# FM/AM stereo tuner for the home

**Who it is for**
- Hi-fi owners with a separate amplifier, who want radio without replacing it.
- A middle-priced product. It stands in a stack with our black amplifier.

**What it does**
- Receives 87.5–108 MHz, 531–1,602 kHz and 153–279 kHz, and sends line-level stereo to the amplifier.
- Tunes by hand across a whole band, and calls 30 stations by number.
- Has a control of its own for each digit and for tuning mode, shift, traffic, news, display, aerial, FM mode, band, memory, menu, return, enter and direct entry.
- Shows at least 10 characters, at least 6 mm high, readable in a dark room.
- Takes no mains power when off.

**Targets**
- Width 430 mm, as the amplifier; height up to 95 mm; depth up to 330 mm over controls and sockets; mass up to 4 kg.
- Carries another 4 kg component on top.
- Takes a 30 N thumb push anywhere on the front.
- Keys click at 1 to 3 N, within 0.5 mm.
- 230 V, 50 Hz, up to 15 W. No fan, and nothing can drop in from above.
- Double insulated, without earth; bare mains parts at least 6 mm from touchable metal.
- Survives storage at −15 °C and 50 g shocks in its carton.
- Service opens it with six screws or fewer, and takes the front off undamaged.

**Must mate with**
- Two 75 ohm FM aerials (9.5 mm coaxial) and an AM loop.
- Phono leads (8.3 mm barrel, 3.2 mm pin) and a 3.5 mm control lead.
- A flat two-pin mains outlet.

**Volume and maker**
- 30,000 a year.
- An audio maker with plastics, sheet-metal, machining, finishing and electronics shops, and the usual suppliers of castings, extrusions, rubber, glass and components.

## Design

## What the brief loads and limits

- **Stacking:** 4 kg is 40 N; I design for 50 N.
- **Shock:** a transformer for this power weighs about 0.33 kg, so 50 g gives 0.33 · 9.81 · 50 = 162 N. It is the heaviest single item inside.
- **Heat:** top, sides and back of a 430 × 85 mm case have about 0.17 m². At 15 W and 8 W/m²K they rise 15 / (0.17 · 8) = 11 K on average. Under the amplifier the top sheds little: sides and back alone, 0.065 m², would rise 15 / (0.065 · 8) = 29 K. The top stays closed; measure transformer and regulator in the stack, and slot the back panel if they run too hot.
- **Controls:** ten digits and thirteen functions make 23 keys, besides power and tuning.

## Mains on the left, radio on the right

The cord enters at the left rear, the power button is at the left front, and the transformer stands on the same side, 112 mm left of the middle. The aerial block is 135 mm right of it. One flat board, 330 × 164 mm, carries the radio and all rear sockets, so no socket needs a harness.

| Choice | Taken | Alternative, and why it loses |
|---|---|---|
| Case | 0.8 mm steel: tray, back panel, U-shaped cover | Moulded case: needs added screening. 1.2 mm steel: adds 0.9 kg to 1.9 kg of sheet and brings the set to about 4.2 kg, over the limit |
| Front | Aluminium extrusion on a moulded base | One moulding: cheaper, but without the metal face, and its hooks and ledge would need tool movements that an extrusion gives free |
| Display | Fluorescent tube | Backlit liquid crystal: saves the 4 V filament winding, but glows between its characters in a dark room |
| Off switch | Latching mains switch behind the button | Standby circuit: draws power. Switch at the rear: needs a rod of about 220 mm |
| Keys | Four moulded combs | Loose caps: 23 · 30,000 = 690,000 pieces a year to place, against 120,000 |
| Transformer | On a support screwed to the floor | On the board alone: shock goes into laminate and solder |

## A metal front that shrinks less than its plastic base

The panel is one section with 2 mm walls. Its bottom flange slides under the chassis floor and takes three M3 screws. A lip under the top flange catches four barbs on the base, and a ledge carries the cover's front edge.

ABS shrinks more than aluminium. From 20 to −15 °C, each half of the base shrinks (80 − 23) · 10⁻⁶ · 213 · 35 = 0.42 mm more than the panel. Both therefore locate at the middle screw: the panel by a 3.1 mm hole, the base by a fork round that screw's collar. The end gaps are 0.9 mm. At the power button, 190 mm out, the shift is 0.38 mm of its 0.6 mm play.

Each barb overlaps the lip by 0.7 mm and stands on a tongue 2 mm thick, bending over 13 mm: strain 1.5 · 2 · 0.7 / 13² = 1.2 %. The tongues end 5 mm behind the panel's ledge, where service presses them down.

## Twenty-three keys that barely move

Each cap hangs on two arms 0.9 mm thick. A post behind it is 0.1 mm longer than the room ahead of a bought switch that closes after 0.25 mm, so the arms bend forward and press lightly on the switch at rest. Measured from the arms' unbent place, the switch closes after 0.25 − 0.1 = 0.15 mm, and heels behind the cap land after 0.5 mm.

The upper number row is the stiffest, with the middles of its caps 11 mm below the spine. Two arms 1.4 mm wide add 3 · 2,300 · 0.17 · 0.15 / 11³ = 0.13 N to the switch's 1.6 N.

Ten screws hold the display board, one within 22 mm of every key, so the board doesn't give before the switch does.

## Glass behind a window that gets pushed

The tube shows 13 characters, 7.7 mm high. It stands 2 mm behind the base's wall and carries no push. The acrylic window rests on ribs of that wall. A guard of ribs behind the wall, 0.2 mm short of the display board, passes a hard push to the board round the glass.

The window's face is 2.5 mm thick and spans 28 mm between the middles of its rims. For a strip as wide as the span, 30 N gives (30 · 28 / 4) / (28 · 2.5² / 6) = 7 MPa, against about 60 for acrylic. That holds where ribs lie under both long edges. The bottom edge has a rib along only 70 mm, and to the right of it about 70 mm are free; the stress there is higher.

## Tuning and power

FM is 20.5 MHz wide: 205 steps of 100 kHz, or ten turns at 20 steps a turn. So the knob turns without end, and has a finger dimple for spinning. It is 48 mm across, with 0.75 mm of gap round it.

The power button moves 3 mm in all. Its switch board sits in a grooved cradle of the base, which takes the push when its cable is plugged in, instead of the solder.

## Materials and processes at 30,000 a year

| Pieces | Material | Process, and what it asks |
|---|---|---|
| Front panel | 6063-T6, black anodised | Extrude, saw, mill, drill: one section, 2 mm corners in the openings |
| Heat sink | 6063-T6 | Extrude, saw, drill, tap: gaps a third of the fin depth |
| Panel base, transformer support | ABS V0, as both lie near mains | Mould: 0.6° draft, cored bosses |
| Key combs, button, knob, feet | ABS; feet chromed | Mould: thin even walls |
| Window | Smoked acrylic | Mould in a polished tool |
| Chassis, end brackets | Galvanised DX51D, 0.8 mm | Progressive die: 0.8 mm inside bends, drawn collars for M3 |
| Cover, back panel | DC01, 0.8 mm, painted | The same, but with dished screw seats in the cover instead of collars |
| Tube holder, ground plate | DC01, 0.5 mm, tinned | Progressive die |
| Foot pads | Rubber, 1 mm | Die-cut |
| Four boards | FR4, 1.6 mm | Etch, drill, solder |

**Bought:** tube, key switches, encoder, mains switch, transformer, regulator, sockets, cord and bushing, board posts, screws. The two seven-way links have pitches of 2.5 and 2 mm, so they can't be swapped.

## Building from two ends

1. Solder the boards. Stake the key combs to the base, then screw on display board, encoder, switch and end brackets.
2. Lay in the window, snap panel and base together, press on button and knob.
3. Fit posts and transformer support to the chassis, then tuner board, transformer screws and back panel.
4. Slide the front in; toes on the brackets lead it. Screw it from the sides and below, then fit the feet.
5. Fit the cord, connect the wires, then fit the cover.

## Check against the brief

- **Width, height, depth:** met; 430, 85 and 294 mm.
- **Mass:** met. The set is rated at 3.25 kg, which is my estimate of the pieces; weigh the first sets to confirm it.
- **Stacking:** to be tested as a whole. With all 50 N at its middle, the cover sinks about 0.175 · 50 · 245² / (206,000 · 0.8³) = 5 mm; the transformer is 12 mm below.
- **Thumb push:** to be tested. The bevels over the window and large keys run out to edges of about 0.4 to 0.5 mm, the panel's weakest places, and the window is weakest at the free part of its bottom edge; the stress at both is still to be calculated.
- **Key force:** met at nominal sizes with the finger on the middle of the cap, at 1.6 to 1.7 N; I estimate about 2.5 N over a switch that is both low and stiff. Near a cap's upper edge the lever is shorter and the force higher: work it out, and take softer switches if it passes 3 N.
- **Key travel:** met at nominal sizes; open over the lowest switch. Posts that stopped 0.05 mm short of the switches would need 0.30 mm nominally, but about 0.6 mm over the lowest switch. Closer switch heights would cost sorting, so the posts behind the caps are 0.15 mm longer instead: 0.6 − 0.15 = 0.45 mm, an estimate too near 0.5; settle it from the switch maker's tolerances. The arms press lightly on many switches at rest; test that the highest ones still open and click at no less than 1 N, and that the lowest click within 0.5 mm.
- **Display size:** met; 13 characters of 7.7 mm. **Dark-room reading:** to be tested.
- **Controls:** met; 23 keys, button and knob.
- **No power when off:** met; the switch opens the mains circuit ahead of the transformer.
- **15 W:** to be tested; the transformer's 12 VA are output, and with its losses a full load may pass 15 W. Add up the circuits' draw first.
- **No fan, closed top:** met.
- **Insulation:** the mains pins under the tuner board end 8.6 mm above the floor. Tracks must keep to 6 mm; to be tested.
- **Cold:** the gaps are met by calculation; to be tested. The base's ends are also screwed to the steel sides, and the pull on their bosses needs a sum. **Shock:** to be tested. Sideways, the transformer's 162 N act 34 mm above the floor on a support 14 mm wide: up to 162 · 34 / 7 = 790 N on its two floor screws, if the board doesn't help. Check their hold in ABS before release.
- **Service:** opening met, with five screws. Three more and the four tongues free the front; repeated removal is to be tested.
- **Mating sockets and plug:** met with standard bought parts.
- **Bands, line-level stereo and 30 stations:** to be tested; they rest on the radio circuit and firmware.

design.py (build123d, millimetres) builds the pieces and their assembly, and ends with product, the parts list, where each made piece names the folder of its shop programs. Its other words: bodies: what moves as one, the first standing still; joins: how the copies of a body hold; joints: a tree, each at 0 in the pose drawn; holds_by: the pair that keeps a setting, or hand, or load; followers: pushed along until they touch; cables: drawn only; order: each copy with the way it comes from, and how far; show: about six seconds of the product at work; limbs: a latch, tab or flap that bends as part of its piece; carries: the load of its use; yearly: how many are made in a year; spec: the ratings, loads, sizes and flows of such a product. Part 1 of 2:

FILE: design.py
"""FM/AM stereo tuner: a steel case behind an extruded front, with 23 keys, a power button and a tuning knob."""
import math
from collections import namedtuple
from functools import cache

from build123d import *


# Case; the front face lies at y = 0
WIDTH, DEPTH = 430, 272
BOTTOM, TOP = 15, 85
FRONT_DEPTH = 25  # panel and cheeks, back to the cover's seam
SEAM = 0.2
WALL, DRAFT = 2, 0.6  # extrusion and mouldings
SHEET = 0.8  # steel, bent at an inside radius of one thickness
M3, M3_CLEAR, M3_DRILL, M3_PILOT = 3, 3.4, 2.5, 2.4  # thread, and its holes: clear, to be tapped, in plastics
COLLAR = 1  # with the sheet 3.6 turns, which strip at 2 kN, twice the screw's preload

# Front panel
CHEEK, END_GAP = 2, 0.9  # the gaps take up the scatter of saw and mould, and 40 K of cold
PANEL_HALF = WIDTH / 2 - CHEEK - END_GAP
EDGE_R = 1
BAND_Z, BAND_H, BAND_DEPTH = 36, 26, 2.5  # the hollow band
BAND_R = BAND_H**2 / 8 / BAND_DEPTH + BAND_DEPTH / 2
LIP_Y, LIP, LEDGE = 23.3, 0.8, 4  # catch under the top flange, and the ledge that carries the cover
SOLE, SOLE_NOSE, SOLE_EASE = 34, 1.5, 0.5  # depth of the bottom flange, and the lead-in at its edge
PANEL_SCREWS = [(x, 29) for x in (-135, 0, 135)]
PANEL_HOLES = (M3_CLEAR, 3.1, M3_CLEAR)  # the middle screw is the datum of both panel and base
OPENING_R, PLAY = 2, 0.6  # the openings are milled, not punched
BEVEL = 30  # slope of the brows over window and menu keys

Spot = namedtuple("Spot", "x z w h")
WINDOW, WINDOW_FACE, WINDOW_PLAY = Spot(-74, 58, 190, 30), -0.5, 0.25
WINDOW_FLANGE = 2.5
POWER, POWER_FACE = Spot(-190, 61.5, 23, 13), -0.8
KNOB_X, KNOB_Z, KNOB_D, KNOB_HOLE = 159, 52, 48, 49.5
KNOB_GRIP_D, KNOB_OUT, SKIRT_OUT, SKIRT_IN = 44.5, 14, 3, 5
DIMPLE_D, DIMPLE_DEPTH, DIMPLE_AT = 12, 1.4, 12.5

# Keys: each cap hangs on two arms from a spine above it, at height root; the arms meet its top, or run down beside it
Key = namedtuple("Key", "name x z w h face root beside", defaults=[False])
KEY_PITCH, RDS_PITCH, MENU_PITCH, KEY_GAP = 14.5, 15, 18.2, 1
PRESET_ROOT, RDS_ROOT, BAND_ROOT, MENU_ROOT = 80, 54, 43, 53
ROWS = [(69, "12345", "tuning mode", False), (58.5, "67890", "shift", True)]  # height, digits, last key, arms beside
PRESET_KEYS = [Key(name, x, z, w, 5, -2, PRESET_ROOT, beside) for z, digits, last, beside in ROWS
               for name, x, w in (*[(f"digit {n}", 37.5 + i * KEY_PITCH, 10.5) for i, n in enumerate(digits)], (last, 115, 14))]
RDS_KEYS = [Key(n, -160 + i * RDS_PITCH, 31, RDS_PITCH - KEY_GAP, 6.5, 0.5, RDS_ROOT) for i, n in enumerate(("traffic", "news", "display"))]
BAND_KEYS = [Key(n, -40 + i * KEY_PITCH, 29.5, 10.5, 4.5, -0.5, BAND_ROOT, True) for i, n in enumerate(("aerial", "FM mode", "band", "memory"))]
MENU_KEYS = [Key(n, x, 33.5, MENU_PITCH - KEY_GAP, 14, -1.5, MENU_ROOT)
             for n, x in (*[(n, 43 + i * MENU_PITCH) for i, n in enumerate(("menu", "return", "enter"))], ("direct", 114))]
KEYS = PRESET_KEYS + RDS_KEYS + BAND_KEYS + MENU_KEYS
MENU_SLOPE = 2.5  # chamfer along the top of the large keys
ARM_Y, ARM_T, ARM_W, ARM_INSET = 7, 0.9, 1.4, 2.2  # rear face of arms and caps; an arm's section, and its place from the cap's side
SIDE_ARM_W, SIDE_ARM_OUT = 1, 1.15  # the same for an arm beside its cap
HEEL = 0.5  # pads behind a cap's top edge: they and its lower edge land on the base, and spare the arms
SPINE_H, SPINE_T, PEG_D, PEG_EAR, PEG_OUT = 2, 2.4, 2, 3.4, 4  # each peg stands on an ear between a key's arms
STAKE_D, STAKE_TOP, STAKE_H = 4, 3, 0.9  # a peg's head, formed hot behind the base
PUSHER_W, PUSHER_H, PUSHER_GAP = 1.4, 2, -0.1  # less than none, so that even a low switch closes before the heels land; the arms give, but are drawn unbent, with the switch's button pressed in


def around(keys):
    """The panel opening that a row of keys shares."""
    return Spot((keys[0].x + keys[-1].x) / 2, keys[0].z, keys[-1].x - keys[0].x + keys[0].w + 2 * PLAY, keys[0].h + 2 * PLAY)


WINDOW_OPENING = WINDOW._replace(w=WINDOW.w + 2 * WINDOW_PLAY, h=WINDOW.h + 2 * WINDOW_PLAY)
MENU_OPENINGS = [around(MENU_KEYS[:3]), around(MENU_KEYS[3:])]
OPENINGS = [WINDOW_OPENING, around([POWER]), *MENU_OPENINGS, around(RDS_KEYS), *[around([k]) for k in PRESET_KEYS + BAND_KEYS]]
# each brow: its axis from x0 to x1 at height z, and the depth of its cone's tip
BROWS = [(o.x - o.w / 2 + inset, o.x + o.w / 2 - inset, o.z + o.h / 2 - 1, tip) for o, inset, tip in ((WINDOW_OPENING, 3.5, 2.2), *[(o, 5, 4.2) for o in MENU_OPENINGS])]

# Panel base and what it carries
BASE_Y = 8  # front of its wall
BASE_BACK = BASE_Y + WALL
BASE_LOW, BASE_HIGH = BOTTOM + WALL + 0.1, TOP - WALL - LIP - 0.2
BARBS, BARB_W, BARB_H, BARB_PLAY = (-165, -55, 55, 165), 12, 0.9, 0.2
TONGUE_W, TONGUE_SLIT, TONGUE_END = 13, 2, 34  # each barb stands on a tongue, whose end is pressed down to free it
RIB_T = 1.4
FORK_GAP, FORK_END, FORK_H = M3 + SHEET + 0.2, 35, 3  # round the collar of the middle panel screw
PANEL_RIBS = (-195, -100, 0, 140, 195)
WINDOW_RIBS = [Spot(WINDOW.x, WINDOW.z + WINDOW.h / 2, WINDOW.w - 6, RIB_T), Spot(-85, WINDOW.z - WINDOW.h / 2 + 1.2, 70, RIB_T),
               *[Spot(WINDOW.x + s * (WINDOW.w / 2 - 1), WINDOW.z, RIB_T, WINDOW.h - 4) for s in (-1, 1)]]
BOARD_T = 1.6
DISPLAY_Y, DISPLAY_BOARD = 20.5, Spot(-23, 51, 298, 56)
DISPLAY_REAR = DISPLAY_Y + BOARD_T
DISPLAY_SCREWS = [(-145, 40), (-145, 68), *[(x, 29) for x in (-56, -18.25, 21)], (61, 43), (104, 43),
                  *[(x, 63.75) for x in (44.75, 73.75, 105.25)]]  # one within 22 of every key
DISPLAY_CLEAR, DISPLAY_PINS, PIN_HOLE = 3.3, [(-70, 27), (16, 75)], 3  # two pins place the board, and its screws have room
TACT_H, TACT_TRAVEL = 7, 0.25
TACT_PINS = [(x, y) for y in (2.25, -2.25) for x in (-3.25, 3.25)]
TUBE, TUBE_T, TUBE_Y = Spot(-46, 54.5, 126, 27), 6, 12
GUARD, GUARD_GAP = Spot(TUBE.x, 53, 146, 36), 0.2  # ribs round the tube, which land on the board when the window is pushed
TUBE_PINS = [(2 * i - 54, -17) for i in range(55)]
CELLS, CELL_X, CELL_Z, CELL_PITCH, DOT = 13, -50, 52, 7.2, 1.1  # characters of 5 x 7 dots; two more grids light the legends
TIN, TIN_PIN, TIN_PIN_L = 0.5, 1.6, 3  # tinned steel of the small stampings, and their solder pins
HOLDER_END, HOLDER_LEG_W, HOLDER_PIN_Z, HOLDER_LIP_W, HOLDER_LIP_H, HOLDER_PILOT = 66, 22, 8, 6, 4, 4
HOLDER_STAND, HOLDER_RIM = DISPLAY_Y - TUBE_Y - TUBE_T, TUBE.h / 2 + TIN + 0.1
HOLDER_PINS = [(s * (HOLDER_END - TIN / 2), t * HOLDER_PIN_Z) for s in (-1, 1) for t in (-1, 1)]
SENSOR, SENSOR_HOLE = (-160, 64), 12  # remote-control sensor
ENCODER_W, ENCODER_H, ENCODER_BOARD = 12, 6.5, 28
ENCODER_PINS, ENCODER_LUGS = [(x, -7.5) for x in (-2.5, 0, 2.5)], [(-5.6, 0), (5.6, 0)]
LUG_SLOT, WASHER_T = (1.6, 2.6), 0.5
SHAFT_D, SHAFT_FLAT = 6, 4.5  # encoder shaft
GRIP, RIB_D = 0.2, 0.6  # knob and button: their seats are this much wide, their crush ribs this much tight
SHAFT_L, SEAT = 20, 6
SHAFT_END = SHAFT_L - BASE_BACK  # ahead of the panel
SWITCH_Y, SWITCH_EARS, SWITCH_H, PLUNGER, PLUNGER_Y = 20, 10, 15, 3.3, 6.5
POWER_OUT, POWER_IN = 2, 1  # travel from the latched place, which is on
SWITCH_PINS, SWITCH_BOARD = [(0, 12), (0, 20)], (24, 6, 44)  # the board's width, front and rear edge
SWITCH_BOARD_Z = POWER.z - SWITCH_H / 2 - BOARD_T
CRADLE_END, CRADLE_WALL, CRADLE_LIP, CRADLE_ROOM = 55, 2.2, 1.8, 3.2  # grooves that carry this board, and the room under it
BRACKET_Y, BRACKET_Z, BRACKET_H, BRACKET_A, BRACKET_B = 22, 33, 24, 11, 16
BRACKET_HOLE, BRACKET_PITCH, BRACKET_TAP = 6.3, 14, 9.5
BRACKET_PLAY, TOE, TOE_ANGLE = 0.3, 5, 20  # to the chassis's wall, and the toe that leads it in

# Chassis, back panel, cover, feet
DISH, DISH_D = 2.6, 10  # recess of a cover screw
SIDE_X = WIDTH / 2 - SHEET - DISH  # outside of the chassis
FLOOR_Z = BOTTOM + WALL  # its underside
FLOOR_TOP = FLOOR_Z + SHEET
CHASSIS_FRONT, CHASSIS_BACK = FRONT_DEPTH + 0.4, DEPTH - 2 * SHEET
SIDE_TOP, RIM_TOP, RIM_SPANS = 46, 28, [(-195, -10), (10, 195)]  # side walls and rear rim
TAB_X, TAB_LOW = 198, 31  # tabs at the rear of the side walls
BEADS, BEAD_L, BEAD_W, BEAD_R, BEAD_H = [(35, y) for y in (85, 150, 215)], 190, 8, 3, 1.6
SIDE_SCREWS = [(55, 35), (245, 35)]  # y and z
REAR_SCREW, COVER_LAP = (0, 77.5), 12
BACK_SCREWS = [*[(x, 23.2) for x in (-130, -30, 70, 170)], *[(s * 204, 38.5) for s in (-1, 1)]]
BACK_HALF, BACK_TOP, BACK_FLANGE = WIDTH / 2 - SHEET - 0.3, TOP - SHEET, 8
FOOT_D = 58
FOOT_RING, FOOT_HUB = 26, 14
FEET = [(x, y) for x in (-180, 180) for y in (51, 240)]
PAD_T, PAD_D, PAD_BORE = 1, 52, 24

# Tuner board and what stands on it
POST_H = 10
BOARD_Z = FLOOR_TOP + POST_H
BOARD_TOP = BOARD_Z + BOARD_T
TUNER_BOARD = (-145, 105, 185, 269)  # left, front, right, rear
POSTS, POST_HOLE = [(30, 113), (177, 113), (-105, 250)], 4
TRANSFORMER, TRANSFORMER_EARS, EAR_T, SUPPORT_SCREWS = (-112, 145), 30, 1.2, 13
PRIMARY, SECONDARY = [(-19, y) for y in (10, -10)], [(19, 5 * i - 12.5) for i in range(6)]
GROUND_ARM, GROUND_W = 12, 9
BOND_STUD, BOND_PAD = (197, 190), (180, 172)  # signal ground to the case, which screens the set
TAG_T, TAG_EYE = 0.3, 10.5  # solder tag
REGULATOR, REGULATOR_HOLE, REGULATOR_TAB = (-45, 225), 17, 1.3
REGULATOR_PINS = [(x, -2.6) for x in (-2.54, 0, 2.54)]  # TO-220
SINK_BASE, SINK_H, FINS, FIN_T, FIN_H, FIN_PITCH = 6, 30, 6, 2, 12, 6
SINK_FEET, SINK_THREAD, SINK_BORE = [(x, SINK_BASE / 2) for x in (-9, 9)], 6, 8  # screws through the board
SOCKET_Z = 11  # axis of the rear sockets over the board
AERIAL_X, AERIAL_NOSE, AERIAL_EARS = 135, (54, 15), 31
AERIAL_PINS = [(x, -9) for x in (20, 12, 4, -12, -21)]  # FM A, screen, FM B, loop, loop return
PHONO_X, PHONO_PITCH, PHONO_SCREW = 20, 14, 20
PHONO_PINS = [(x, -7) for x in (-7, 0, 7)]
JACK_X, JACK_Z, JACK_PINS = -85, 6, [(-3.5, -10), (0, -5), (3.5, -10)]
CORD_X, CORD_Z, CORD_HOLE, CORD_FLATS = -185, 56, 11.1, 10
PLUG_AT = (-70, 325, 6.85)
# Wafers for the links, by their first pin
SUPPLY_PITCH, LINK_PITCH, MAINS_PITCH = 2.5, 2, 7.92
DISPLAY_LINKS, TUNER_LINKS = [(-112, 74), (-88, 74)], [(-66, 112), (-40, 112)]
ENCODER_LINK, DISPLAY_ENCODER_LINK, ENCODER_EARTH = (-2, 10), (117, 47), (10, -10)
MAINS_IN, MAINS_LOOP, SWITCH_LINK = (-136, 245), (-136, 205), (-3.96, 30)

UP, DOWN = (Align.CENTER, Align.CENTER, Align.MIN), (Align.CENTER, Align.CENTER, Align.MAX)
LEAN = math.tan(math.radians(DRAFT))


def front(y):
    """The plane at depth y, seen from the front: its axes are x and z, and it faces the user."""
    return Plane.XZ.offset(-y)


def arms(key):
    """How far a key's arms lie from its middle, and their width."""
    return (key.w / 2 + SIDE_ARM_OUT, SIDE_ARM_W) if key.beside else (key.w / 2 - ARM_INSET, ARM_W)


def pegs(keys):
    return sorted({(k.x, k.root - PEG_OUT) for k in keys})


def folded(plane, points, length, t=SHEET):
    """Sheet that lies to the left of the line through the points, drawn out along the plane's normal."""
    with BuildPart() as sheet:
        with BuildSketch(plane):
            with BuildLine():
                FilletPolyline(*points, radius=2 * t)
                offset(amount=t, side=Side.LEFT)
            make_face()
        extrude(amount=length, dir=plane.z_dir)
    return sheet.part


def tapped_collars(places):
    """Collars with an M3 thread, drawn up from the sheet's inner face at each place."""
    with Locations(*places):
        Cylinder((M3 + SHEET) / 2, COLLAR, align=UP)
        Cylinder(M3 / 2, 2 * COLLAR, mode=Mode.SUBTRACT)


def bare_board(x0, y0, x1, y1, holes):
    with BuildPart() as board:
        with BuildSketch():
            with Locations(((x0 + x1) / 2, (y0 + y1) / 2)):
                Rectangle(x1 - x0, y1 - y0)
            for d, places in holes:
                with Locations(*places):
                    Circle(d / 2, mode=Mode.SUBTRACT)
        extrude(amount=BOARD_T)
    return board.part


def moved(points, *origins):
    return [(x + o[0], y + o[1]) for o in origins for x, y in points]


def panel_section():
    under, band = TOP - WALL, (BAND_DEPTH - BAND_R, BAND_Z)
    with BuildSketch() as section:
        with Locations(band):
            Circle(BAND_R + WALL)
        split(bisect_by=Plane.YZ.offset(EDGE_R))
        Polygon((0, BOTTOM), (SOLE - SOLE_NOSE, BOTTOM), (SOLE, BOTTOM + SOLE_EASE), (SOLE, FLOOR_Z - SOLE_EASE), (SOLE - SOLE_NOSE, FLOOR_Z),
                (WALL, FLOOR_Z), (WALL, under), (LIP_Y, under), (LIP_Y, under - LIP),
                (FRONT_DEPTH + LEDGE - 2, under - LIP), (FRONT_DEPTH + LEDGE, under), (FRONT_DEPTH + LEDGE, TOP - SHEET),
                (FRONT_DEPTH, TOP - SHEET), (FRONT_DEPTH, TOP), (0, TOP), align=None)
        fillet(section.vertices().group_by(Axis.X)[0], EDGE_R)
        with Locations(band):
            Circle(BAND_R, mode=Mode.SUBTRACT)
    return section.sketch


def make_front_panel():
    with BuildPart() as panel:
        extrude(Plane.YZ * panel_section(), amount=PANEL_HALF, both=True)
        with BuildSketch(front(0)):
            for o in OPENINGS:
                with Locations((o.x, o.z)):
                    RectangleRounded(o.w, o.h, OPENING_R)
            with Locations((KNOB_X, KNOB_Z)):
                Circle(KNOB_HOLE / 2)
        extrude(amount=-BASE_Y, mode=Mode.SUBTRACT)
        for x0, x1, z, tip in BROWS:
            reach = tip / math.tan(math.radians(BEVEL))
            with Locations(front(0) * Pos(x0, z), front(0) * Pos(x1, z)):
                Cone(0, reach, tip, align=DOWN, mode=Mode.SUBTRACT)
            with BuildSketch(Plane.YZ.offset(x0)):
                Polygon((0, z - reach), (tip, z), (0, z + reach), align=None)
            extrude(amount=x1 - x0, mode=Mode.SUBTRACT)
        for (x, y), d in zip(PANEL_SCREWS, PANEL_HOLES):
            with Locations((x, y, BOTTOM)):
                Cylinder(d / 2, WALL, align=UP, mode=Mode.SUBTRACT)
    return panel.part


SWITCH_SCREWS = [(POWER.x + s * SWITCH_EARS, POWER.z) for s in (-1, 1)]
BRACKET_X = SIDE_X - SHEET - BRACKET_PLAY
BRACKET_SCREWS = [(s * (BRACKET_X - BRACKET_HOLE), BRACKET_Z + t * BRACKET_PITCH / 2) for s in (-1, 1) for t in (-1, 1)]


def base_notches():
    """A notch behind each barb, and a slit on either side of its tongue."""
    with BuildPart() as notches:
        with BuildSketch(front(FRONT_DEPTH)):
            with Locations(*[(x, BASE_HIGH) for x in BARBS]):
                Rectangle(TONGUE_W + 2 * TONGUE_SLIT + 1, 3 * WALL + 1)
        extrude(amount=FRONT_DEPTH - LIP_Y + BARB_PLAY, taper=5)
        with BuildSketch(front(FRONT_DEPTH)):
            with Locations(*[(x, BASE_HIGH) for x in BARBS]):
                with GridLocations(TONGUE_W + TONGUE_SLIT, 0, 2, 1):
                    Rectangle(TONGUE_SLIT, 3 * WALL)
        extrude(amount=FRONT_DEPTH - BASE_BACK, taper=1.5)
    return notches.part


def switch_cradle():
    """A grooved channel for the switch board, on a gusset: it takes the push and pull of the mains plug."""
    width, low, wall = SWITCH_BOARD[0], SWITCH_BOARD_Z - CRADLE_ROOM, CRADLE_WALL
    with BuildPart() as cradle:
        with BuildSketch(front(BASE_BACK)):
            with Locations((POWER.x, SWITCH_BOARD_Z + BOARD_T / 2)):
                Rectangle(width + 2 * wall, BOARD_T + 2 * wall)
            with Locations((POWER.x, low)):
                Rectangle(width - 2 * CRADLE_LIP + 2 * wall, 2 * wall)
                Rectangle(width - 2 * CRADLE_LIP, width, align=(Align.CENTER, Align.MIN), mode=Mode.SUBTRACT)
            with Locations((POWER.x, SWITCH_BOARD_Z + BOARD_T / 2)):
                Rectangle(width, BOARD_T - 0.1, mode=Mode.SUBTRACT)  # the draft opens it to 0.1 of play at the board's front edge
        extrude(amount=BASE_BACK - CRADLE_END, taper=DRAFT)
        for y, t, foot in ((BASE_BACK, wall, BASE_LOW + WALL / 2), (CRADLE_END - 2, wall - 1, low - wall)):
            with BuildSketch(front(y)):
                with Locations((POWER.x, foot)):
                    Rectangle(t, low - wall / 2 - foot, align=(Align.CENTER, Align.MIN))
        loft(ruled=True)
    return cradle.part

def make_panel_base():
    middle, height = (BASE_LOW + BASE_HIGH) / 2, BASE_HIGH - BASE_LOW
    with BuildPart() as base:
        # cheeks, which close the ends of the panel and follow its band
        with BuildSketch(front(FRONT_DEPTH)):
            with Locations(*[(s * (WIDTH - CHEEK) / 2, (BOTTOM + TOP) / 2) for s in (-1, 1)]):
                RectangleRounded(CHEEK, TOP - BOTTOM, 0.6)
        extrude(amount=FRONT_DEPTH, taper=DRAFT)
        with Locations((0, BAND_DEPTH - BAND_R, BAND_Z)):
            Cylinder(BAND_R, WIDTH, rotation=(0, 90, 0), mode=Mode.SUBTRACT)
        # tray, open to the rear
        with BuildSketch(front(FRONT_DEPTH)):
            with Locations((0, middle)):
                Rectangle(WIDTH - CHEEK, height)
        extrude(amount=FRONT_DEPTH - BASE_Y, taper=DRAFT)
        with BuildSketch(front(FRONT_DEPTH)):
            with Locations((0, middle)):
                RectangleRounded(WIDTH - 2 * WALL - 0.2, height - 2 * WALL, 1)
        extrude(amount=FRONT_DEPTH - BASE_BACK, taper=DRAFT, mode=Mode.SUBTRACT)
        # barbs for the panel's lip, on tongues that reach out behind it
        with BuildSketch(front(LIP_Y - BARB_PLAY)):
            with Locations(*[(x, BASE_HIGH + BARB_H - 1.3) for x in BARBS]):
                Rectangle(BARB_W, 2.6)
        extrude(amount=11, taper=6)
        add(base_notches(), mode=Mode.SUBTRACT)
        with BuildSketch(front(LIP_Y - BARB_PLAY)):
            with Locations(*[(x, BASE_HIGH - WALL / 2) for x in BARBS]):
                Rectangle(BARB_W, WALL - 0.2)
        extrude(amount=LIP_Y - BARB_PLAY - TONGUE_END, taper=DRAFT)
        # ribs that bear on the panel's back, and ribs behind the window
        with BuildSketch(front(BASE_Y)):
            with Locations(*[(x, BASE_HIGH - 2.5) for x in PANEL_RIBS]):
                Rectangle(16, RIB_T)
        extrude(amount=BASE_Y - WALL, taper=DRAFT)
        with BuildSketch(front(BASE_Y)):
            for rib in WINDOW_RIBS:
                with Locations((rib.x, rib.z)):
                    Rectangle(rib.w, rib.h)
        extrude(amount=BASE_Y - 2 * WALL, taper=DRAFT)
        # guard round the tube, tied to both flanges
        for places, size in (([(GUARD.x, GUARD.z + s * GUARD.h / 2) for s in (-1, 1)], (GUARD.w, RIB_T)),
                             ([(GUARD.x + s * GUARD.w / 2, middle) for s in (-1, 1)], (RIB_T, height - WALL))):
            with BuildSketch(front(BASE_BACK)):
                with Locations(*places):
                    Rectangle(*size)
            extrude(amount=BASE_BACK + GUARD_GAP - DISPLAY_Y, taper=DRAFT)
        # ribs that keep the encoder from turning
        with BuildSketch(front(BASE_BACK)):
            with Locations((KNOB_X, KNOB_Z)):
                with GridLocations(ENCODER_W + 0.2 + RIB_T, 0, 2, 1):
                    Rectangle(RIB_T, ENCODER_W - 2)
        extrude(amount=-3, taper=DRAFT)
        # fork that centres the base on the chassis, with a lead-in
        with BuildSketch(front(BASE_BACK)):
            with Locations((0, FLOOR_TOP + 0.1 + FORK_H / 2)):
                with GridLocations(FORK_GAP + WALL, 0, 2, 1):
                    Rectangle(WALL + 2 * (PANEL_SCREWS[1][1] - BASE_BACK) * LEAN, FORK_H)
        extrude(amount=BASE_BACK - FORK_END, taper=DRAFT)
        with Locations((0, FORK_END, FLOOR_TOP)):
            Box(FORK_GAP + 0.4, FORK_GAP + 0.4, 4 * FORK_H, rotation=(0, 0, 45), mode=Mode.SUBTRACT)
        add(switch_cradle())
        # pins for the display board
        with Locations(*[front(BASE_BACK) * Pos(p) for p in DISPLAY_PINS]):
            Cone(PIN_HOLE / 2 - 0.1, PIN_HOLE / 2 + 0.1, DISPLAY_REAR - BASE_BACK, align=DOWN)
        with Locations(*[front(DISPLAY_REAR) * Pos(p) for p in DISPLAY_PINS]):
            Cone(PIN_HOLE / 4, PIN_HOLE / 2 - 0.1, 2, align=DOWN)
        # bosses for display board, mains switch and brackets
        for places, y, d, pilot in ((DISPLAY_SCREWS, DISPLAY_Y, 5.4, 2.1), (SWITCH_SCREWS, SWITCH_Y, 6.2, M3_PILOT), (BRACKET_SCREWS, BRACKET_Y, 6.2, M3_PILOT)):
            with Locations(*[front(y) * Pos(p) for p in places]):
                Cone(d / 2, d / 2 + (y - BASE_BACK) * LEAN, y - BASE_BACK, align=UP)
                Cone(pilot / 2 + 0.05, pilot / 2 + 0.05 - (y - BASE_Y) * LEAN, y - BASE_Y, align=UP, mode=Mode.SUBTRACT)
        # openings in the wall
        with BuildSketch(front(BASE_BACK)):
            with Locations((TUBE.x, TUBE.z + 1.5)):
                RectangleRounded(TUBE.w - 2, TUBE.h - 6, 1)
            with Locations((POWER.x, POWER.z)):
                RectangleRounded(7, 7, 1)
            with Locations(SENSOR):
                Circle(SENSOR_HOLE / 2)
            with Locations((KNOB_X, KNOB_Z)):
                Circle(3.6)
            with Locations(*[(k.x, k.z) for k in KEYS]):
                Circle(2)
            with Locations(*pegs(KEYS)):
                Circle(PEG_D / 2 + 0.05)
        extrude(amount=WALL, mode=Mode.SUBTRACT)
    return base.part


@cache
def key_cap(w, h, face, root, arm_x, arm_w, slope):
    """One key about its middle: the cored cap, its pusher and heels, and the arms up to height root."""
    skin = 1.3 if slope else 1
    pocket = (w - PUSHER_W) / 2 - skin
    with BuildPart() as cap:
        with BuildSketch(front(ARM_Y)):
            RectangleRounded(w, h, OPENING_R - PLAY)
        extrude(amount=ARM_Y - face, taper=DRAFT)
        if slope:
            with Locations((0, face, h / 2)):
                Box(w, slope * 2**0.5, slope * 2**0.5, rotation=(45, 0, 0), mode=Mode.SUBTRACT)
        else:
            fillet(cap.faces().sort_by(Axis.Y)[0].edges(), 0.5)
        with BuildSketch(front(ARM_Y)):
            with GridLocations(2 * arm_x, 0, 2, 1):
                Rectangle(arm_w, root, align=(Align.CENTER, Align.MIN))
            Rectangle(2 * arm_x + arm_w, ARM_W, align=(Align.CENTER, Align.MAX))
        extrude(amount=ARM_T)
        with BuildPart(mode=Mode.SUBTRACT):
            with BuildSketch(front(ARM_Y)):
                with GridLocations(PUSHER_W + pocket, 0, 2, 1):
                    RectangleRounded(pocket, h - 2 * skin, 0.6)
            extrude(amount=ARM_Y - face - skin - 0.2, taper=DRAFT)
            with Locations((0, face, h / 2)):
                Box(w, slope * 2**0.5 + 2 * skin, slope * 2**0.5 + 2 * skin, rotation=(45, 0, 0), mode=Mode.SUBTRACT)
        with BuildSketch(front(ARM_Y).rotated((180, 0, 0))):
            Rectangle(PUSHER_W, PUSHER_H)
        extrude(amount=DISPLAY_Y - TACT_H - PUSHER_GAP - ARM_Y, taper=DRAFT)
        with Locations(*[front(ARM_Y) * Pos(s * (w / 2 - ARM_INSET), (h - skin) / 2) for s in (-1, 1)]):
            Box(1.2, skin, HEEL, align=DOWN)
    return cap.part


def key_comb(keys, slope=0):
    left, right = min(k.x - arms(k)[0] for k in keys) - ARM_W, max(k.x + arms(k)[0] for k in keys) + ARM_W
    with BuildPart() as comb:
        with BuildSketch(front(BASE_Y)):
            with Locations(((left + right) / 2, keys[0].root + SPINE_H / 2)):
                RectangleRounded(right - left, SPINE_H, 0.5)
            with Locations(*pegs(keys)):
                Circle(PEG_EAR / 2)
                Rectangle(PEG_EAR, PEG_OUT, align=(Align.CENTER, Align.MIN))
        extrude(amount=SPINE_T)
        with Locations(*[front(BASE_Y) * Pos(p) for p in pegs(keys)]):
            Cylinder(PEG_D / 2, WALL, align=DOWN)
        with Locations(*[front(BASE_BACK) * Pos(p) for p in pegs(keys)]):
            Cone(STAKE_TOP / 2, STAKE_D / 2, STAKE_H, align=DOWN)
        add([Pos(k.x, 0, k.z) * key_cap(k.w, k.h, k.face, k.root - k.z, *arms(k), slope) for k in keys])
    return comb.part


def make_preset_keys():
    return key_comb(PRESET_KEYS)


def make_rds_keys():
    return key_comb(RDS_KEYS)


def make_band_keys():
    return key_comb(BAND_KEYS)


def make_menu_keys():
    return key_comb(MENU_KEYS, MENU_SLOPE)


def make_window():
    """About its middle, z toward the user from the panel's face."""
    with BuildPart() as window:
        with BuildSketch(Plane.XY.offset(-2 * WALL)):
            RectangleRounded(WINDOW.w, WINDOW.h, OPENING_R - WINDOW_PLAY)
        extrude(amount=2 * WALL - WINDOW_FACE, taper=DRAFT)
        chamfer(window.faces().sort_by(Axis.Z)[-1].edges(), 0.8)
        with BuildSketch(Plane.XY.offset(-2 * WALL)):  # flange behind the flat of the panel
            with Locations((0, WINDOW.h / 2 + WINDOW_FLANGE)):
                RectangleRounded(WINDOW.w + 2 * WINDOW_FLANGE, WINDOW.h - 5, 1, align=(Align.CENTER, Align.MAX))
        extrude(amount=WALL)
        with BuildSketch(Plane.XY.offset(-2 * WALL)):
            RectangleRounded(WINDOW.w - 2 * WALL, WINDOW.h - 2 * WALL, 1)
        extrude(amount=WALL, mode=Mode.SUBTRACT)
    return window.part


def make_power_button():
    """z toward the user from the plunger's shoulder."""
    height = PLUNGER_Y - POWER_FACE
    with BuildPart() as button:
        with BuildSketch():
            RectangleRounded(POWER.w, POWER.h, OPENING_R - PLAY)
        extrude(amount=height, taper=DRAFT)
        fillet(button.faces().sort_by(Axis.Z)[-1].edges(), 0.6)
        with BuildSketch():
            RectangleRounded(POWER.w - 3, POWER.h - 3, 0.6)
        extrude(amount=height - 1.8, taper=DRAFT, mode=Mode.SUBTRACT)
        with BuildSketch(Plane.XY.offset(height - 1.8)):
            RectangleRounded(PLUNGER + 3.2, PLUNGER + 3.2, 1)
        extrude(amount=1.8 - height, taper=DRAFT)
        with BuildSketch():  # seat for the square plunger
            Rectangle(PLUNGER + GRIP, PLUNGER + GRIP)
            with PolarLocations((PLUNGER - GRIP + RIB_D) / 2, 4):
                Circle(RIB_D / 2, mode=Mode.SUBTRACT)
        extrude(amount=height - 1.8, mode=Mode.SUBTRACT)
    return button.part


def make_knob():
    """z toward the user from the panel's face."""
    skirt, grip, inner = KNOB_D / 2, KNOB_GRIP_D / 2, KNOB_OUT - WALL
    ball = DIMPLE_D**2 / 8 / DIMPLE_DEPTH + DIMPLE_DEPTH / 2
    flat, rib = SHAFT_FLAT - SHAFT_D / 2, (RIB_D - GRIP) / 2
    with BuildPart() as knob:
        with BuildSketch(Plane.XZ) as profile:
            Polygon((0, inner), (grip - WALL - 0.2, inner), (grip - WALL, SKIRT_OUT - 1), (skirt - WALL - 0.15, SKIRT_OUT - 2.5), (skirt - WALL, -SKIRT_IN),
                    (skirt, -SKIRT_IN), (skirt - 0.15, SKIRT_OUT - 0.5), (grip, SKIRT_OUT), (grip - 0.2, KNOB_OUT), (0, KNOB_OUT), align=None)
            fillet(profile.vertices().group_by(Axis.Y)[-1].sort_by(Axis.X)[-1], 1.2)
        revolve(axis=Axis.Z)
        with Locations((DIMPLE_AT, 0, KNOB_OUT - DIMPLE_DEPTH + ball)):
            Sphere(ball + WALL, arc_size2=-62, align=None)  # the wall follows the dimple
            Sphere(ball, mode=Mode.SUBTRACT)
        with Locations((0, 0, inner)):
            Cone(4.7, 4.85, inner - SHAFT_END + SEAT, align=DOWN)
            Cone(1.6, 1.5, inner - SHAFT_END, align=DOWN, mode=Mode.SUBTRACT)
        with BuildSketch(Plane.XY.offset(inner)):
            with PolarLocations(grip / 2 + 1, 3, start_angle=60):
                Rectangle(grip - 4, 1.2)
        extrude(amount=-6, taper=DRAFT)
        with BuildSketch(Plane.XY.offset(SHAFT_END)):  # seat for the 6 mm flatted shaft
            Circle((SHAFT_D + GRIP) / 2)
            with Locations((0, flat + GRIP / 2)):
                Rectangle(SHAFT_D, SHAFT_D, align=(Align.CENTER, Align.MIN), mode=Mode.SUBTRACT)
            with PolarLocations(SHAFT_D / 2 + rib, 3, start_angle=210, angular_range=120, endpoint=True):
                Circle(RIB_D / 2, mode=Mode.SUBTRACT)
            with Locations((-1.5, flat + rib), (1.5, flat + rib)):
                Circle(RIB_D / 2, mode=Mode.SUBTRACT)
        extrude(amount=-SEAT, mode=Mode.SUBTRACT)
    return knob.part


def make_tube_holder():
    """z toward the user from the tube's back."""
    stand, end, rim = HOLDER_STAND, HOLDER_END, HOLDER_RIM
    with BuildPart() as holder:
        add(folded(Plane.XZ.offset(-HOLDER_LEG_W / 2), [(end, -stand), (end, 0), (-end, 0), (-end, -stand)], HOLDER_LEG_W, TIN))
        for x in (-TUBE.w / 2, TUBE.w / 2 - HOLDER_LIP_W):
            add(folded(Plane.YZ.offset(x), [(-rim, HOLDER_LIP_H), (-rim, -TIN), (rim, -TIN), (rim, HOLDER_LIP_H)], HOLDER_LIP_W, TIN))
        with Locations(*[(x, y, -stand) for x, y in HOLDER_PINS]):
            Box(TIN, TIN_PIN, TIN_PIN_L, align=DOWN)
        with GridLocations(TUBE.w / 2, 0, 2, 1):
            Hole(HOLDER_PILOT / 2)
    return holder.part


def make_end_bracket():
    """About the outer corner of its bend, at half height."""
    toe = Vector(0, BRACKET_B) + Vector(0, TOE).rotate(Axis.Z, TOE_ANGLE)
    with BuildPart() as bracket:
        add(folded(Plane.XY.offset(-BRACKET_H / 2), [(-BRACKET_A, 0), (0, 0), (0, BRACKET_B), toe], BRACKET_H))
        with Locations(*[front(0) * Pos(-BRACKET_HOLE, s * BRACKET_PITCH / 2) for s in (-1, 1)]):
            Hole(M3_CLEAR / 2, SHEET)
        tapped_collars([Pos(-SHEET, BRACKET_TAP) * Rot(0, -90, 0)])
    return bracket.part


FLOOR_HOLES = [(TRANSFORMER[0], TRANSFORMER[1] + s * SUPPORT_SCREWS) for s in (-1, 1)]
SIDE_HOLE = (BRACKET_Y + BRACKET_TAP, BRACKET_Z)
SIDE_END = CHASSIS_BACK - 3 * SHEET  # floor and side walls end here, ahead of the rear bends


def make_chassis():
    with BuildPart() as chassis:
        add(folded(front(SIDE_END), [(-SIDE_X, SIDE_TOP), (-SIDE_X, FLOOR_Z), (SIDE_X, FLOOR_Z), (SIDE_X, SIDE_TOP)], SIDE_END - CHASSIS_FRONT))
        for x0, x1 in RIM_SPANS:
            add(folded(Plane.YZ.offset(x0), [(SIDE_END, FLOOR_Z), (CHASSIS_BACK, FLOOR_Z), (CHASSIS_BACK, RIM_TOP)], x1 - x0))
        tab = folded(Plane.XY.offset(TAB_LOW), [(SIDE_X, SIDE_END), (SIDE_X, CHASSIS_BACK), (TAB_X, CHASSIS_BACK)], SIDE_TOP - TAB_LOW)
        add([tab, tab.mirror(Plane.YZ)])
        for z, mode in ((FLOOR_TOP, Mode.ADD), (FLOOR_Z, Mode.SUBTRACT)):
            with BuildSketch(Plane.XY.offset(z)):
                with Locations(*BEADS):
                    RectangleRounded(BEAD_L + 2 * BEAD_H, BEAD_W + 2 * BEAD_H, BEAD_R + BEAD_H)
            extrude(amount=BEAD_H, taper=45, mode=mode)
        tapped_collars([(x, y, FLOOR_TOP) for x, y in FEET + PANEL_SCREWS])
        tapped_collars([Pos(s * (SIDE_X - SHEET), y, z) * Rot(0, -s * 90, 0) for s in (-1, 1) for y, z in SIDE_SCREWS])
        tapped_collars([front(CHASSIS_BACK - SHEET) * Pos(p) for p in BACK_SCREWS])
        for d, places in ((POST_HOLE, POSTS), (M3_CLEAR, [*FLOOR_HOLES, BOND_STUD])):
            with Locations(*[(x, y, FLOOR_TOP) for x, y in places]):
                Hole(d / 2, SHEET)
        with Locations(Pos(0, *SIDE_HOLE) * Rot(0, 90, 0)):
            Hole(M3_CLEAR / 2)
    return chassis.part


SOCKET_SCREWS = [*[(AERIAL_X + s * AERIAL_EARS, BOARD_TOP + SOCKET_Z) for s in (-1, 1)], (PHONO_X, BOARD_TOP + PHONO_SCREW)]


def back_openings():
    with BuildSketch() as openings:
        with Locations((CORD_X, CORD_Z)):
            Circle(CORD_HOLE / 2)
            Rectangle(CORD_HOLE + 1, CORD_FLATS, mode=Mode.INTERSECT)
        with Locations((AERIAL_X, BOARD_TOP + SOCKET_Z)):
            RectangleRounded(AERIAL_NOSE[0] + 1, AERIAL_NOSE[1] + 1, 1)
        with Locations(*[(PHONO_X + s * PHONO_PITCH / 2, BOARD_TOP + SOCKET_Z) for s in (-1, 1)]):
            Circle(5.5)
        with Locations((JACK_X, BOARD_TOP + JACK_Z)):
            Circle(3.5)
        with Locations(*BACK_SCREWS, *SOCKET_SCREWS):
            Circle(M3_CLEAR / 2)
    return openings.sketch


BACK_Y = CHASSIS_BACK + SHEET  # outside of the back panel
BACK_CORNER = 3 * SHEET  # relief where its flanges meet


def make_back_panel():
    edge, half = BACK_Y - BACK_FLANGE, BACK_HALF - BACK_CORNER
    with BuildPart() as back:
        add(folded(Plane.XY.offset(FLOOR_Z), [(BACK_HALF, edge), (BACK_HALF, BACK_Y), (-BACK_HALF, BACK_Y), (-BACK_HALF, edge)], BACK_TOP - BACK_CORNER - FLOOR_Z))
        add(folded(Plane.YZ.offset(-half), [(BACK_Y, BACK_TOP - BACK_CORNER), (BACK_Y, BACK_TOP), (edge, BACK_TOP)], 2 * half))
        extrude(front(BACK_Y) * back_openings(), amount=SHEET, dir=(0, -1, 0), mode=Mode.SUBTRACT)
        tapped_collars([front(CHASSIS_BACK) * Pos(REAR_SCREW)])
    return back.part


COVER_FRONT, COVER_END, COVER_LAP_HALF = FRONT_DEPTH + SEAM, DEPTH - 3 * SHEET, WIDTH / 2 - 3 * SHEET


def make_cover():
    half = WIDTH / 2
    with BuildPart() as cover:
        add(folded(front(COVER_END), [(half, FLOOR_Z), (half, TOP), (-half, TOP), (-half, FLOOR_Z)], COVER_END - COVER_FRONT))
        add(folded(Plane.YZ.offset(-COVER_LAP_HALF), [(DEPTH, TOP - COVER_LAP), (DEPTH, TOP), (COVER_END, TOP)], 2 * COVER_LAP_HALF))
        for x, mode in ((half - SHEET, Mode.ADD), (half, Mode.SUBTRACT)):
            with Locations(*[Pos(s * x, y, z) * Rot(0, -s * 90, 0) for s in (-1, 1) for y, z in SIDE_SCREWS]):
                Cone(DISH_D / 2 + DISH, DISH_D / 2, DISH, align=UP, mode=mode)
        with Locations(*[Pos(0, y, z) * Rot(0, 90, 0) for y, z in SIDE_SCREWS], front(DEPTH) * Pos(REAR_SCREW)):
            Hole(M3_CLEAR / 2)
    return cover.part


FOOT_RIM = BOTTOM - 0.5  # clear of the panel, which slides in above the front feet

def make_foot():
    rim, ring, hub, sole = FOOT_D / 2, FOOT_RING / 2, FOOT_HUB / 2, PAD_T + WALL
    with BuildPart() as foot:
        with BuildSketch(Plane.XZ) as profile:  # rim, bearing ring and sunk hub
            Polygon((hub - 1.7, PAD_T), (rim - 0.2, PAD_T), (rim, FOOT_RIM), (rim - 1.7, FOOT_RIM), (rim - 1.9, sole),
                    (ring + 0.2, sole), (ring, FLOOR_Z), (ring - 1.1, FLOOR_Z), (ring - 1.3, sole), (hub + 0.1, sole), (hub - 0.1, FLOOR_Z),
                    (M3_CLEAR / 2, FLOOR_Z), (M3_CLEAR / 2, FOOT_RIM), (hub - 1.9, FOOT_RIM), align=None)
            fillet(profile.vertices().group_by(Axis.Y)[0].sort_by(Axis.X)[-1], 1)
        revolve(axis=Axis.Z)
        with BuildSketch(Plane.XY.offset(sole)):
            with PolarLocations((rim + ring) / 2 - 0.7, 6):
                Rectangle(rim - ring - 0.6, 1.2)
        extrude(amount=6, taper=DRAFT)
    return foot.part


def make_foot_pad():
    with BuildPart() as pad:
        Cylinder(PAD_D / 2, PAD_T, align=UP)
        Hole(PAD_BORE / 2)
    return pad.part


SUPPORT_W, SUPPORT_L = 14, 2 * TRANSFORMER_EARS + 14


def make_transformer_support():
    with BuildPart() as support:
        with BuildSketch():
            RectangleRounded(SUPPORT_W, SUPPORT_L, 3)
        extrude(amount=POST_H, taper=DRAFT)
        with BuildSketch():
            RectangleRounded(SUPPORT_W - 2 * WALL, SUPPORT_L - 2 * WALL, 1)
        extrude(amount=POST_H - WALL, taper=DRAFT, mode=Mode.SUBTRACT)
        with Locations(*[(0, s * y) for s in (-1, 1) for y in (TRANSFORMER_EARS, SUPPORT_SCREWS)]):
            Cone(3.1, 3.1 + POST_H * LEAN, POST_H, align=UP)
            Cone((M3_PILOT + POST_H * LEAN) / 2, (M3_PILOT - POST_H * LEAN) / 2, POST_H, align=UP, mode=Mode.SUBTRACT)
    return support.part


def make_ground_plate():
    """About its screw, on the transformer's foot."""
    end = GROUND_ARM + TIN / 2
    with BuildPart() as plate:
        add(folded(Plane.XZ.offset(-GROUND_W / 2), [(end, -EAR_T), (end, TIN), (-GROUND_W / 2, TIN)], GROUND_W, TIN))
        Hole(M3_CLEAR / 2)
        with Locations((GROUND_ARM, 0, -EAR_T)):
            Box(TIN, TIN_PIN, TIN_PIN_L, align=DOWN)
    return plate.part


def sink_section():
    with BuildSketch() as section:
        Rectangle((FINS - 1) * FIN_PITCH + FIN_T, SINK_BASE, align=(Align.CENTER, Align.MIN))
        with GridLocations(FIN_PITCH, 0, FINS, 1):
            Rectangle(FIN_T, SINK_BASE + FIN_H, align=(Align.CENTER, Align.MIN))
        fillet(section.vertices(), 0.6)
    return section.sketch


def make_heat_sink():
    with BuildPart() as sink:
        extrude(sink_section(), amount=SINK_H)
        with Locations(front(0) * Pos(0, REGULATOR_HOLE)):
            Hole(M3 / 2, SINK_BASE)
        with Locations(*SINK_FEET):
            Cylinder(M3 / 2, SINK_THREAD, align=UP, mode=Mode.SUBTRACT)
            Cylinder(M3_DRILL / 2, SINK_BORE, align=UP, mode=Mode.SUBTRACT)
    return sink.part


def make_display_board():
    b, tube = DISPLAY_BOARD, (TUBE.x, TUBE.z)
    return bare_board(b.x - b.w / 2, b.z - b.h / 2, b.x + b.w / 2, b.z + b.h / 2, [
        (DISPLAY_CLEAR, DISPLAY_SCREWS), (PIN_HOLE, DISPLAY_PINS), (1, moved(TACT_PINS, *[(k.x, k.z) for k in KEYS])),
        (0.8, moved(TUBE_PINS, tube)), (1.9, moved(HOLDER_PINS, tube))])


def make_encoder_board():
    half = ENCODER_BOARD / 2
    with BuildPart() as board:
        add(bare_board(-half, -half, half, half, [(1, [*ENCODER_PINS, ENCODER_EARTH])]))
        with BuildSketch():
            with Locations(*ENCODER_LUGS):
                SlotOverall(*LUG_SLOT[::-1], rotation=90)
        extrude(amount=BOARD_T, mode=Mode.SUBTRACT)
    return board.part


def make_switch_board():
    width, y0, y1 = SWITCH_BOARD
    return bare_board(-width / 2, y0, width / 2, y1, [(1.3, SWITCH_PINS)])


TRANSFORMER_SCREWS = moved([(0, -TRANSFORMER_EARS), (0, TRANSFORMER_EARS)], TRANSFORMER)
SINK_SCREWS = moved(SINK_FEET, REGULATOR)
GROUND_PIN = (TRANSFORMER[0] + GROUND_ARM, TRANSFORMER[1] + TRANSFORMER_EARS)


def make_tuner_board():
    sockets = [p for pins, x in ((AERIAL_PINS, AERIAL_X), (PHONO_PINS, PHONO_X), (JACK_PINS, JACK_X)) for p in moved(pins, (x, CHASSIS_BACK))]
    return bare_board(*TUNER_BOARD, [(POST_HOLE, POSTS), (M3_CLEAR, TRANSFORMER_SCREWS + SINK_SCREWS), (1.9, [GROUND_PIN]), (1, [BOND_PAD]),
                                     (1.1, sockets + moved(PRIMARY + SECONDARY, TRANSFORMER) + moved(REGULATOR_PINS, REGULATOR))])


# Bought parts: their outsides only

def leads(places, d=0.8):
    """Pins through a board whose top lies at z = 0."""
    with Locations(*[(x, y, 1) for x, y in places]):
        Cylinder(d / 2, 4, align=DOWN)


def make_screw(d, length, tapping=False):
    head, high = (1.9 * d, 0.83 * d) if tapping else (5.6, 2.4)
    tip, point = (0.1 * d, 0.8 * d) if tapping else (d / 2 - 0.35, 0.35)
    with BuildPart() as screw:
        with BuildSketch(Plane.XZ) as profile:
            Polygon((0, -length), (tip, -length), (d / 2, point - length), (d / 2, 0), (head / 2, 0), (head / 2, high), (0, high), align=None)
            fillet(profile.vertices().group_by(Axis.Y)[-1].sort_by(Axis.X)[-1], high / 2)
        revolve(axis=Axis.Z)
        with Locations((0, 0, high)):
            for turn in (0, 90):
                Box(d, 0.6, high, rotation=(0, 0, turn), mode=Mode.SUBTRACT)
    return screw.part


def make_tact_body():
    with BuildPart() as body:
        Box(6, 6, 3.5, align=UP)
        with Locations((0, 0, 3.5)):
            Hole(1.85, 1.3)
        with Locations(*[(x, y, 1.3) for x, y in TACT_PINS]):
            Box(0.6, 0.7, 4.8, align=DOWN)
    return body.part


def make_tact_button():
    with BuildPart() as button:
        with Locations((0, 0, TACT_H)):
            Cylinder(1.75, TACT_H - 2.7, align=DOWN)
    return button.part


def make_display_tube():
    """z toward the user from its back."""
    with BuildPart() as tube:
        Box(TUBE.w, TUBE.h, TUBE_T - 0.3, align=UP)
        y, low = TUBE_PINS[0][1], TUBE_Y + TUBE_T - DISPLAY_Y - 3
        with BuildSketch(*[Plane.YZ.offset(x) for x, _ in TUBE_PINS]):
            Polygon((y - 0.15, low), (y + 0.15, low), (y + 0.15, 2), (0, 2), (0, 2.3), (y - 0.15, 2.3), align=None)
        extrude(amount=0.25, both=True)
    return tube.part


def make_display_dots():
    with BuildPart() as dots:
        with BuildSketch(Plane.XY.offset(TUBE_T - 0.3)):
            with Locations((CELL_X - TUBE.x, CELL_Z - TUBE.z)):
                with GridLocations(CELL_PITCH, 0, CELLS, 1):
                    Rectangle(5 * DOT, 7 * DOT)
                with Locations((0, -3.5 * DOT)):
                    Rectangle((CELLS - 1) * CELL_PITCH, 0.2)
        extrude(amount=0.3)
    return dots.part


def make_encoder_body():
    """z toward the user from its seat."""
    with BuildPart() as body:
        Box(ENCODER_W, ENCODER_W, ENCODER_H, align=DOWN)
        Cylinder(3.5, 7, align=UP)
        with Locations((0, 0, -3)):
            Cylinder(2.55, 10, align=UP, mode=Mode.SUBTRACT)
        with Locations(*[(x, y, -ENCODER_H) for x, y in ENCODER_LUGS]):
            Box(0.6, 2.1, 3, align=DOWN)
        with Locations(*[(x, y, 1.7 - ENCODER_H) for x, y in ENCODER_PINS]):
            Box(0.8, 0.4, 5.2, align=DOWN)
            Box(0.8, 2, 0.4, align=(Align.CENTER, Align.MIN, Align.MAX))
    return body.part


def make_encoder_shaft():
    with BuildPart() as shaft:
        with BuildSketch(Plane.XZ):
            Polygon((0, -2.4), (2.5, -2.4), (2.5, 7.55), (SHAFT_D / 2, 7.55), (SHAFT_D / 2, SHAFT_L - 0.5), (2.5, SHAFT_L), (0, SHAFT_L), align=None)
        revolve(axis=Axis.Z)
        with Locations((0, SHAFT_FLAT - SHAFT_D / 2, SHAFT_L - 10)):
            Box(SHAFT_D, SHAFT_D, 10, align=(Align.CENTER, Align.MIN, Align.MIN), mode=Mode.SUBTRACT)
    return shaft.part


def make_washer(bore, d):
    with BuildPart() as washer:
        Cylinder(d / 2, WASHER_T, align=UP)
        Hole(bore / 2)
    return washer.part


def make_nut(d, flats, height):
    with BuildPart() as nut:
        with BuildSketch():
            RegularPolygon(flats / 2, 6, major_radius=False)
            Circle(d / 2, mode=Mode.SUBTRACT)
        extrude(amount=height)
    return nut.part


def make_mains_switch():
    """About the front of its mounting plate; the plunger points to -y."""
    with BuildPart() as switch:
        with BuildSketch(front(0)):
            Rectangle(2 * SWITCH_EARS + 8, 9)
            with Locations((-SWITCH_EARS, 0), (SWITCH_EARS, 0)):
                Circle(1.6, mode=Mode.SUBTRACT)
        extrude(amount=-SHEET)
        with Locations((0, 12)):
            Box(12, 24, SWITCH_H)
        Box(5.2, 24, 5.2, mode=Mode.SUBTRACT)
        with Locations((0, 0, -SWITCH_H / 2)):
            leads(SWITCH_PINS, 1)
    return switch.part


def make_mains_plunger():
    with BuildPart() as plunger:
        with Locations(front(12 - POWER_IN)):
            Box(5, 5, 12 - POWER_IN + SWITCH_Y - PLUNGER_Y, align=UP)
        with Locations(front(PLUNGER_Y - SWITCH_Y)):
            Box(PLUNGER, PLUNGER, 5, align=UP)
    return plunger.part


def make_transformer():
    with BuildPart() as transformer:
        with Locations((0, 0, 1.5)):
            Box(22, 49, 41, align=UP)  # EI48 core in its frame
        Box(14, 2 * TRANSFORMER_EARS + 10, EAR_T, align=UP)
        Box(41, 31, 6, align=UP)  # pin rails
        with BuildSketch(Plane.XY.offset(6)):
            RectangleRounded(37, 31, 5)  # windings
        extrude(amount=28)
        Box(14, 49, 1.5, align=UP)
        with Locations((0, -TRANSFORMER_EARS), (0, TRANSFORMER_EARS)):
            Hole(M3_CLEAR / 2)
        leads(PRIMARY + SECONDARY)
    return transformer.part


def make_regulator():
    """About the foot of its tab's back."""
    with BuildPart() as regulator:
        with Locations((0, 0, 4)):
            Box(10, REGULATOR_TAB, 15.8, align=(Align.CENTER, Align.MAX, Align.MIN))
            Box(10, 4.5, 9, align=(Align.CENTER, Align.MAX, Align.MIN))
        with Locations(front(0) * Pos(0, REGULATOR_HOLE)):
            Hole(1.8)
        with Locations(*[(x, y, 4) for x, y in REGULATOR_PINS]):
            Box(0.8, 0.5, 7, align=DOWN)
    return regulator.part


def make_aerial_block():
    """About the back panel's inner face and the board's top, as are the other sockets."""
    coax, clips = [(AERIAL_PINS[i][0], SOCKET_Z) for i in (0, 2)], [(x, SOCKET_Z) for x, _ in AERIAL_PINS[3:]]
    with BuildPart() as block:
        Box(2 * AERIAL_EARS + 8, 14, 2 * SOCKET_Z, align=(Align.CENTER, Align.MAX, Align.MIN))
        with Locations(front(0) * Pos(0, SOCKET_Z)):
            Box(*AERIAL_NOSE, 2, align=DOWN)
            with Locations((-AERIAL_EARS, 0), (AERIAL_EARS, 0)):
                Cylinder(M3_PILOT / 2, 10, align=UP, mode=Mode.SUBTRACT)
        with Locations(*[front(2) * Pos(p) for p in coax]):  # IEC 61169-2 coaxial plugs, 9.5 mm
            Cylinder(4.75, 8, align=DOWN)
            Cylinder(4.05, 8, align=DOWN, mode=Mode.SUBTRACT)
            Cylinder(1.2, 7, align=DOWN)
        with Locations(*[front(2) * Pos(p) for p in clips]):  # spring clips for the loop aerial
            Box(7, 13, 6, align=DOWN)
            Cylinder(1.25, 6, align=DOWN, mode=Mode.SUBTRACT)
        leads(AERIAL_PINS)
    return block.part


def make_phono_socket():
    with BuildPart() as socket:
        Box(2 * PHONO_PITCH, 12, PHONO_SCREW + 4, align=(Align.CENTER, Align.MAX, Align.MIN))
        with Locations(*[front(0) * Pos(s * PHONO_PITCH / 2, SOCKET_Z) for s in (-1, 1)]):  # phono: barrel 8.3, pin 3.2
            Cylinder(4.15, 9, align=DOWN)
            Cylinder(1.6, 18, mode=Mode.SUBTRACT)
        with Locations(front(0) * Pos(0, PHONO_SCREW)):
            Cylinder(M3_PILOT / 2, 10, align=UP, mode=Mode.SUBTRACT)
        leads(PHONO_PINS)
    return socket.part


def make_control_jack():
    with BuildPart() as jack:
        Box(11, 14, JACK_Z + 4, align=(Align.CENTER, Align.MAX, Align.MIN))
        with Locations(front(0) * Pos(0, JACK_Z)):  # 3.5 mm jack
            Cylinder(3, 3, align=DOWN)
            Cylinder(1.8, 24, mode=Mode.SUBTRACT)
        leads(JACK_PINS)
    return jack.part


def make_board_post():
    neck, barb, low, high = POST_HOLE / 2 - 0.1, POST_HOLE / 2 + 0.4, -SHEET - 0.05, POST_H + BOARD_T + 0.05
    with BuildPart() as post:
        with BuildSketch(Plane.XZ):
            Polygon((0, low - 4), (1.2, low - 4), (barb, low), (neck, low), (neck, 0), (3.5, 0), (3.5, POST_H), (neck, POST_H),
                    (neck, high), (barb, high), (1.2, high + 4), (0, high + 4), align=None)
        revolve(axis=Axis.Z)
        with Locations((0, 0, low - 1), (0, 0, high + 1)):
            Box(1.2, 8, 8, mode=Mode.SUBTRACT)
    return post.part


def make_cord_bushing():
    """z outward from the back panel."""
    r = CORD_HOLE / 2
    with BuildPart() as bushing:
        with BuildSketch(Plane.XZ):
            Polygon((3, -9), (r - 0.9, -9), (r + 0.5, -SHEET - 0.1), (r - 0.1, -SHEET - 0.1), (r - 0.1, 0), (3, 0), align=None)
        revolve(axis=Axis.Z)
        Box(20, CORD_FLATS - 0.2, 20, mode=Mode.INTERSECT)
        Box(20, 0.3, 9, align=DOWN, mode=Mode.SUBTRACT)
        with BuildSketch():
            Circle(r + 1.5)
            Rectangle(20, CORD_FLATS + 2.4, mode=Mode.INTERSECT)
            Circle(3, mode=Mode.SUBTRACT)
        extrude(amount=6)
    return bushing.part
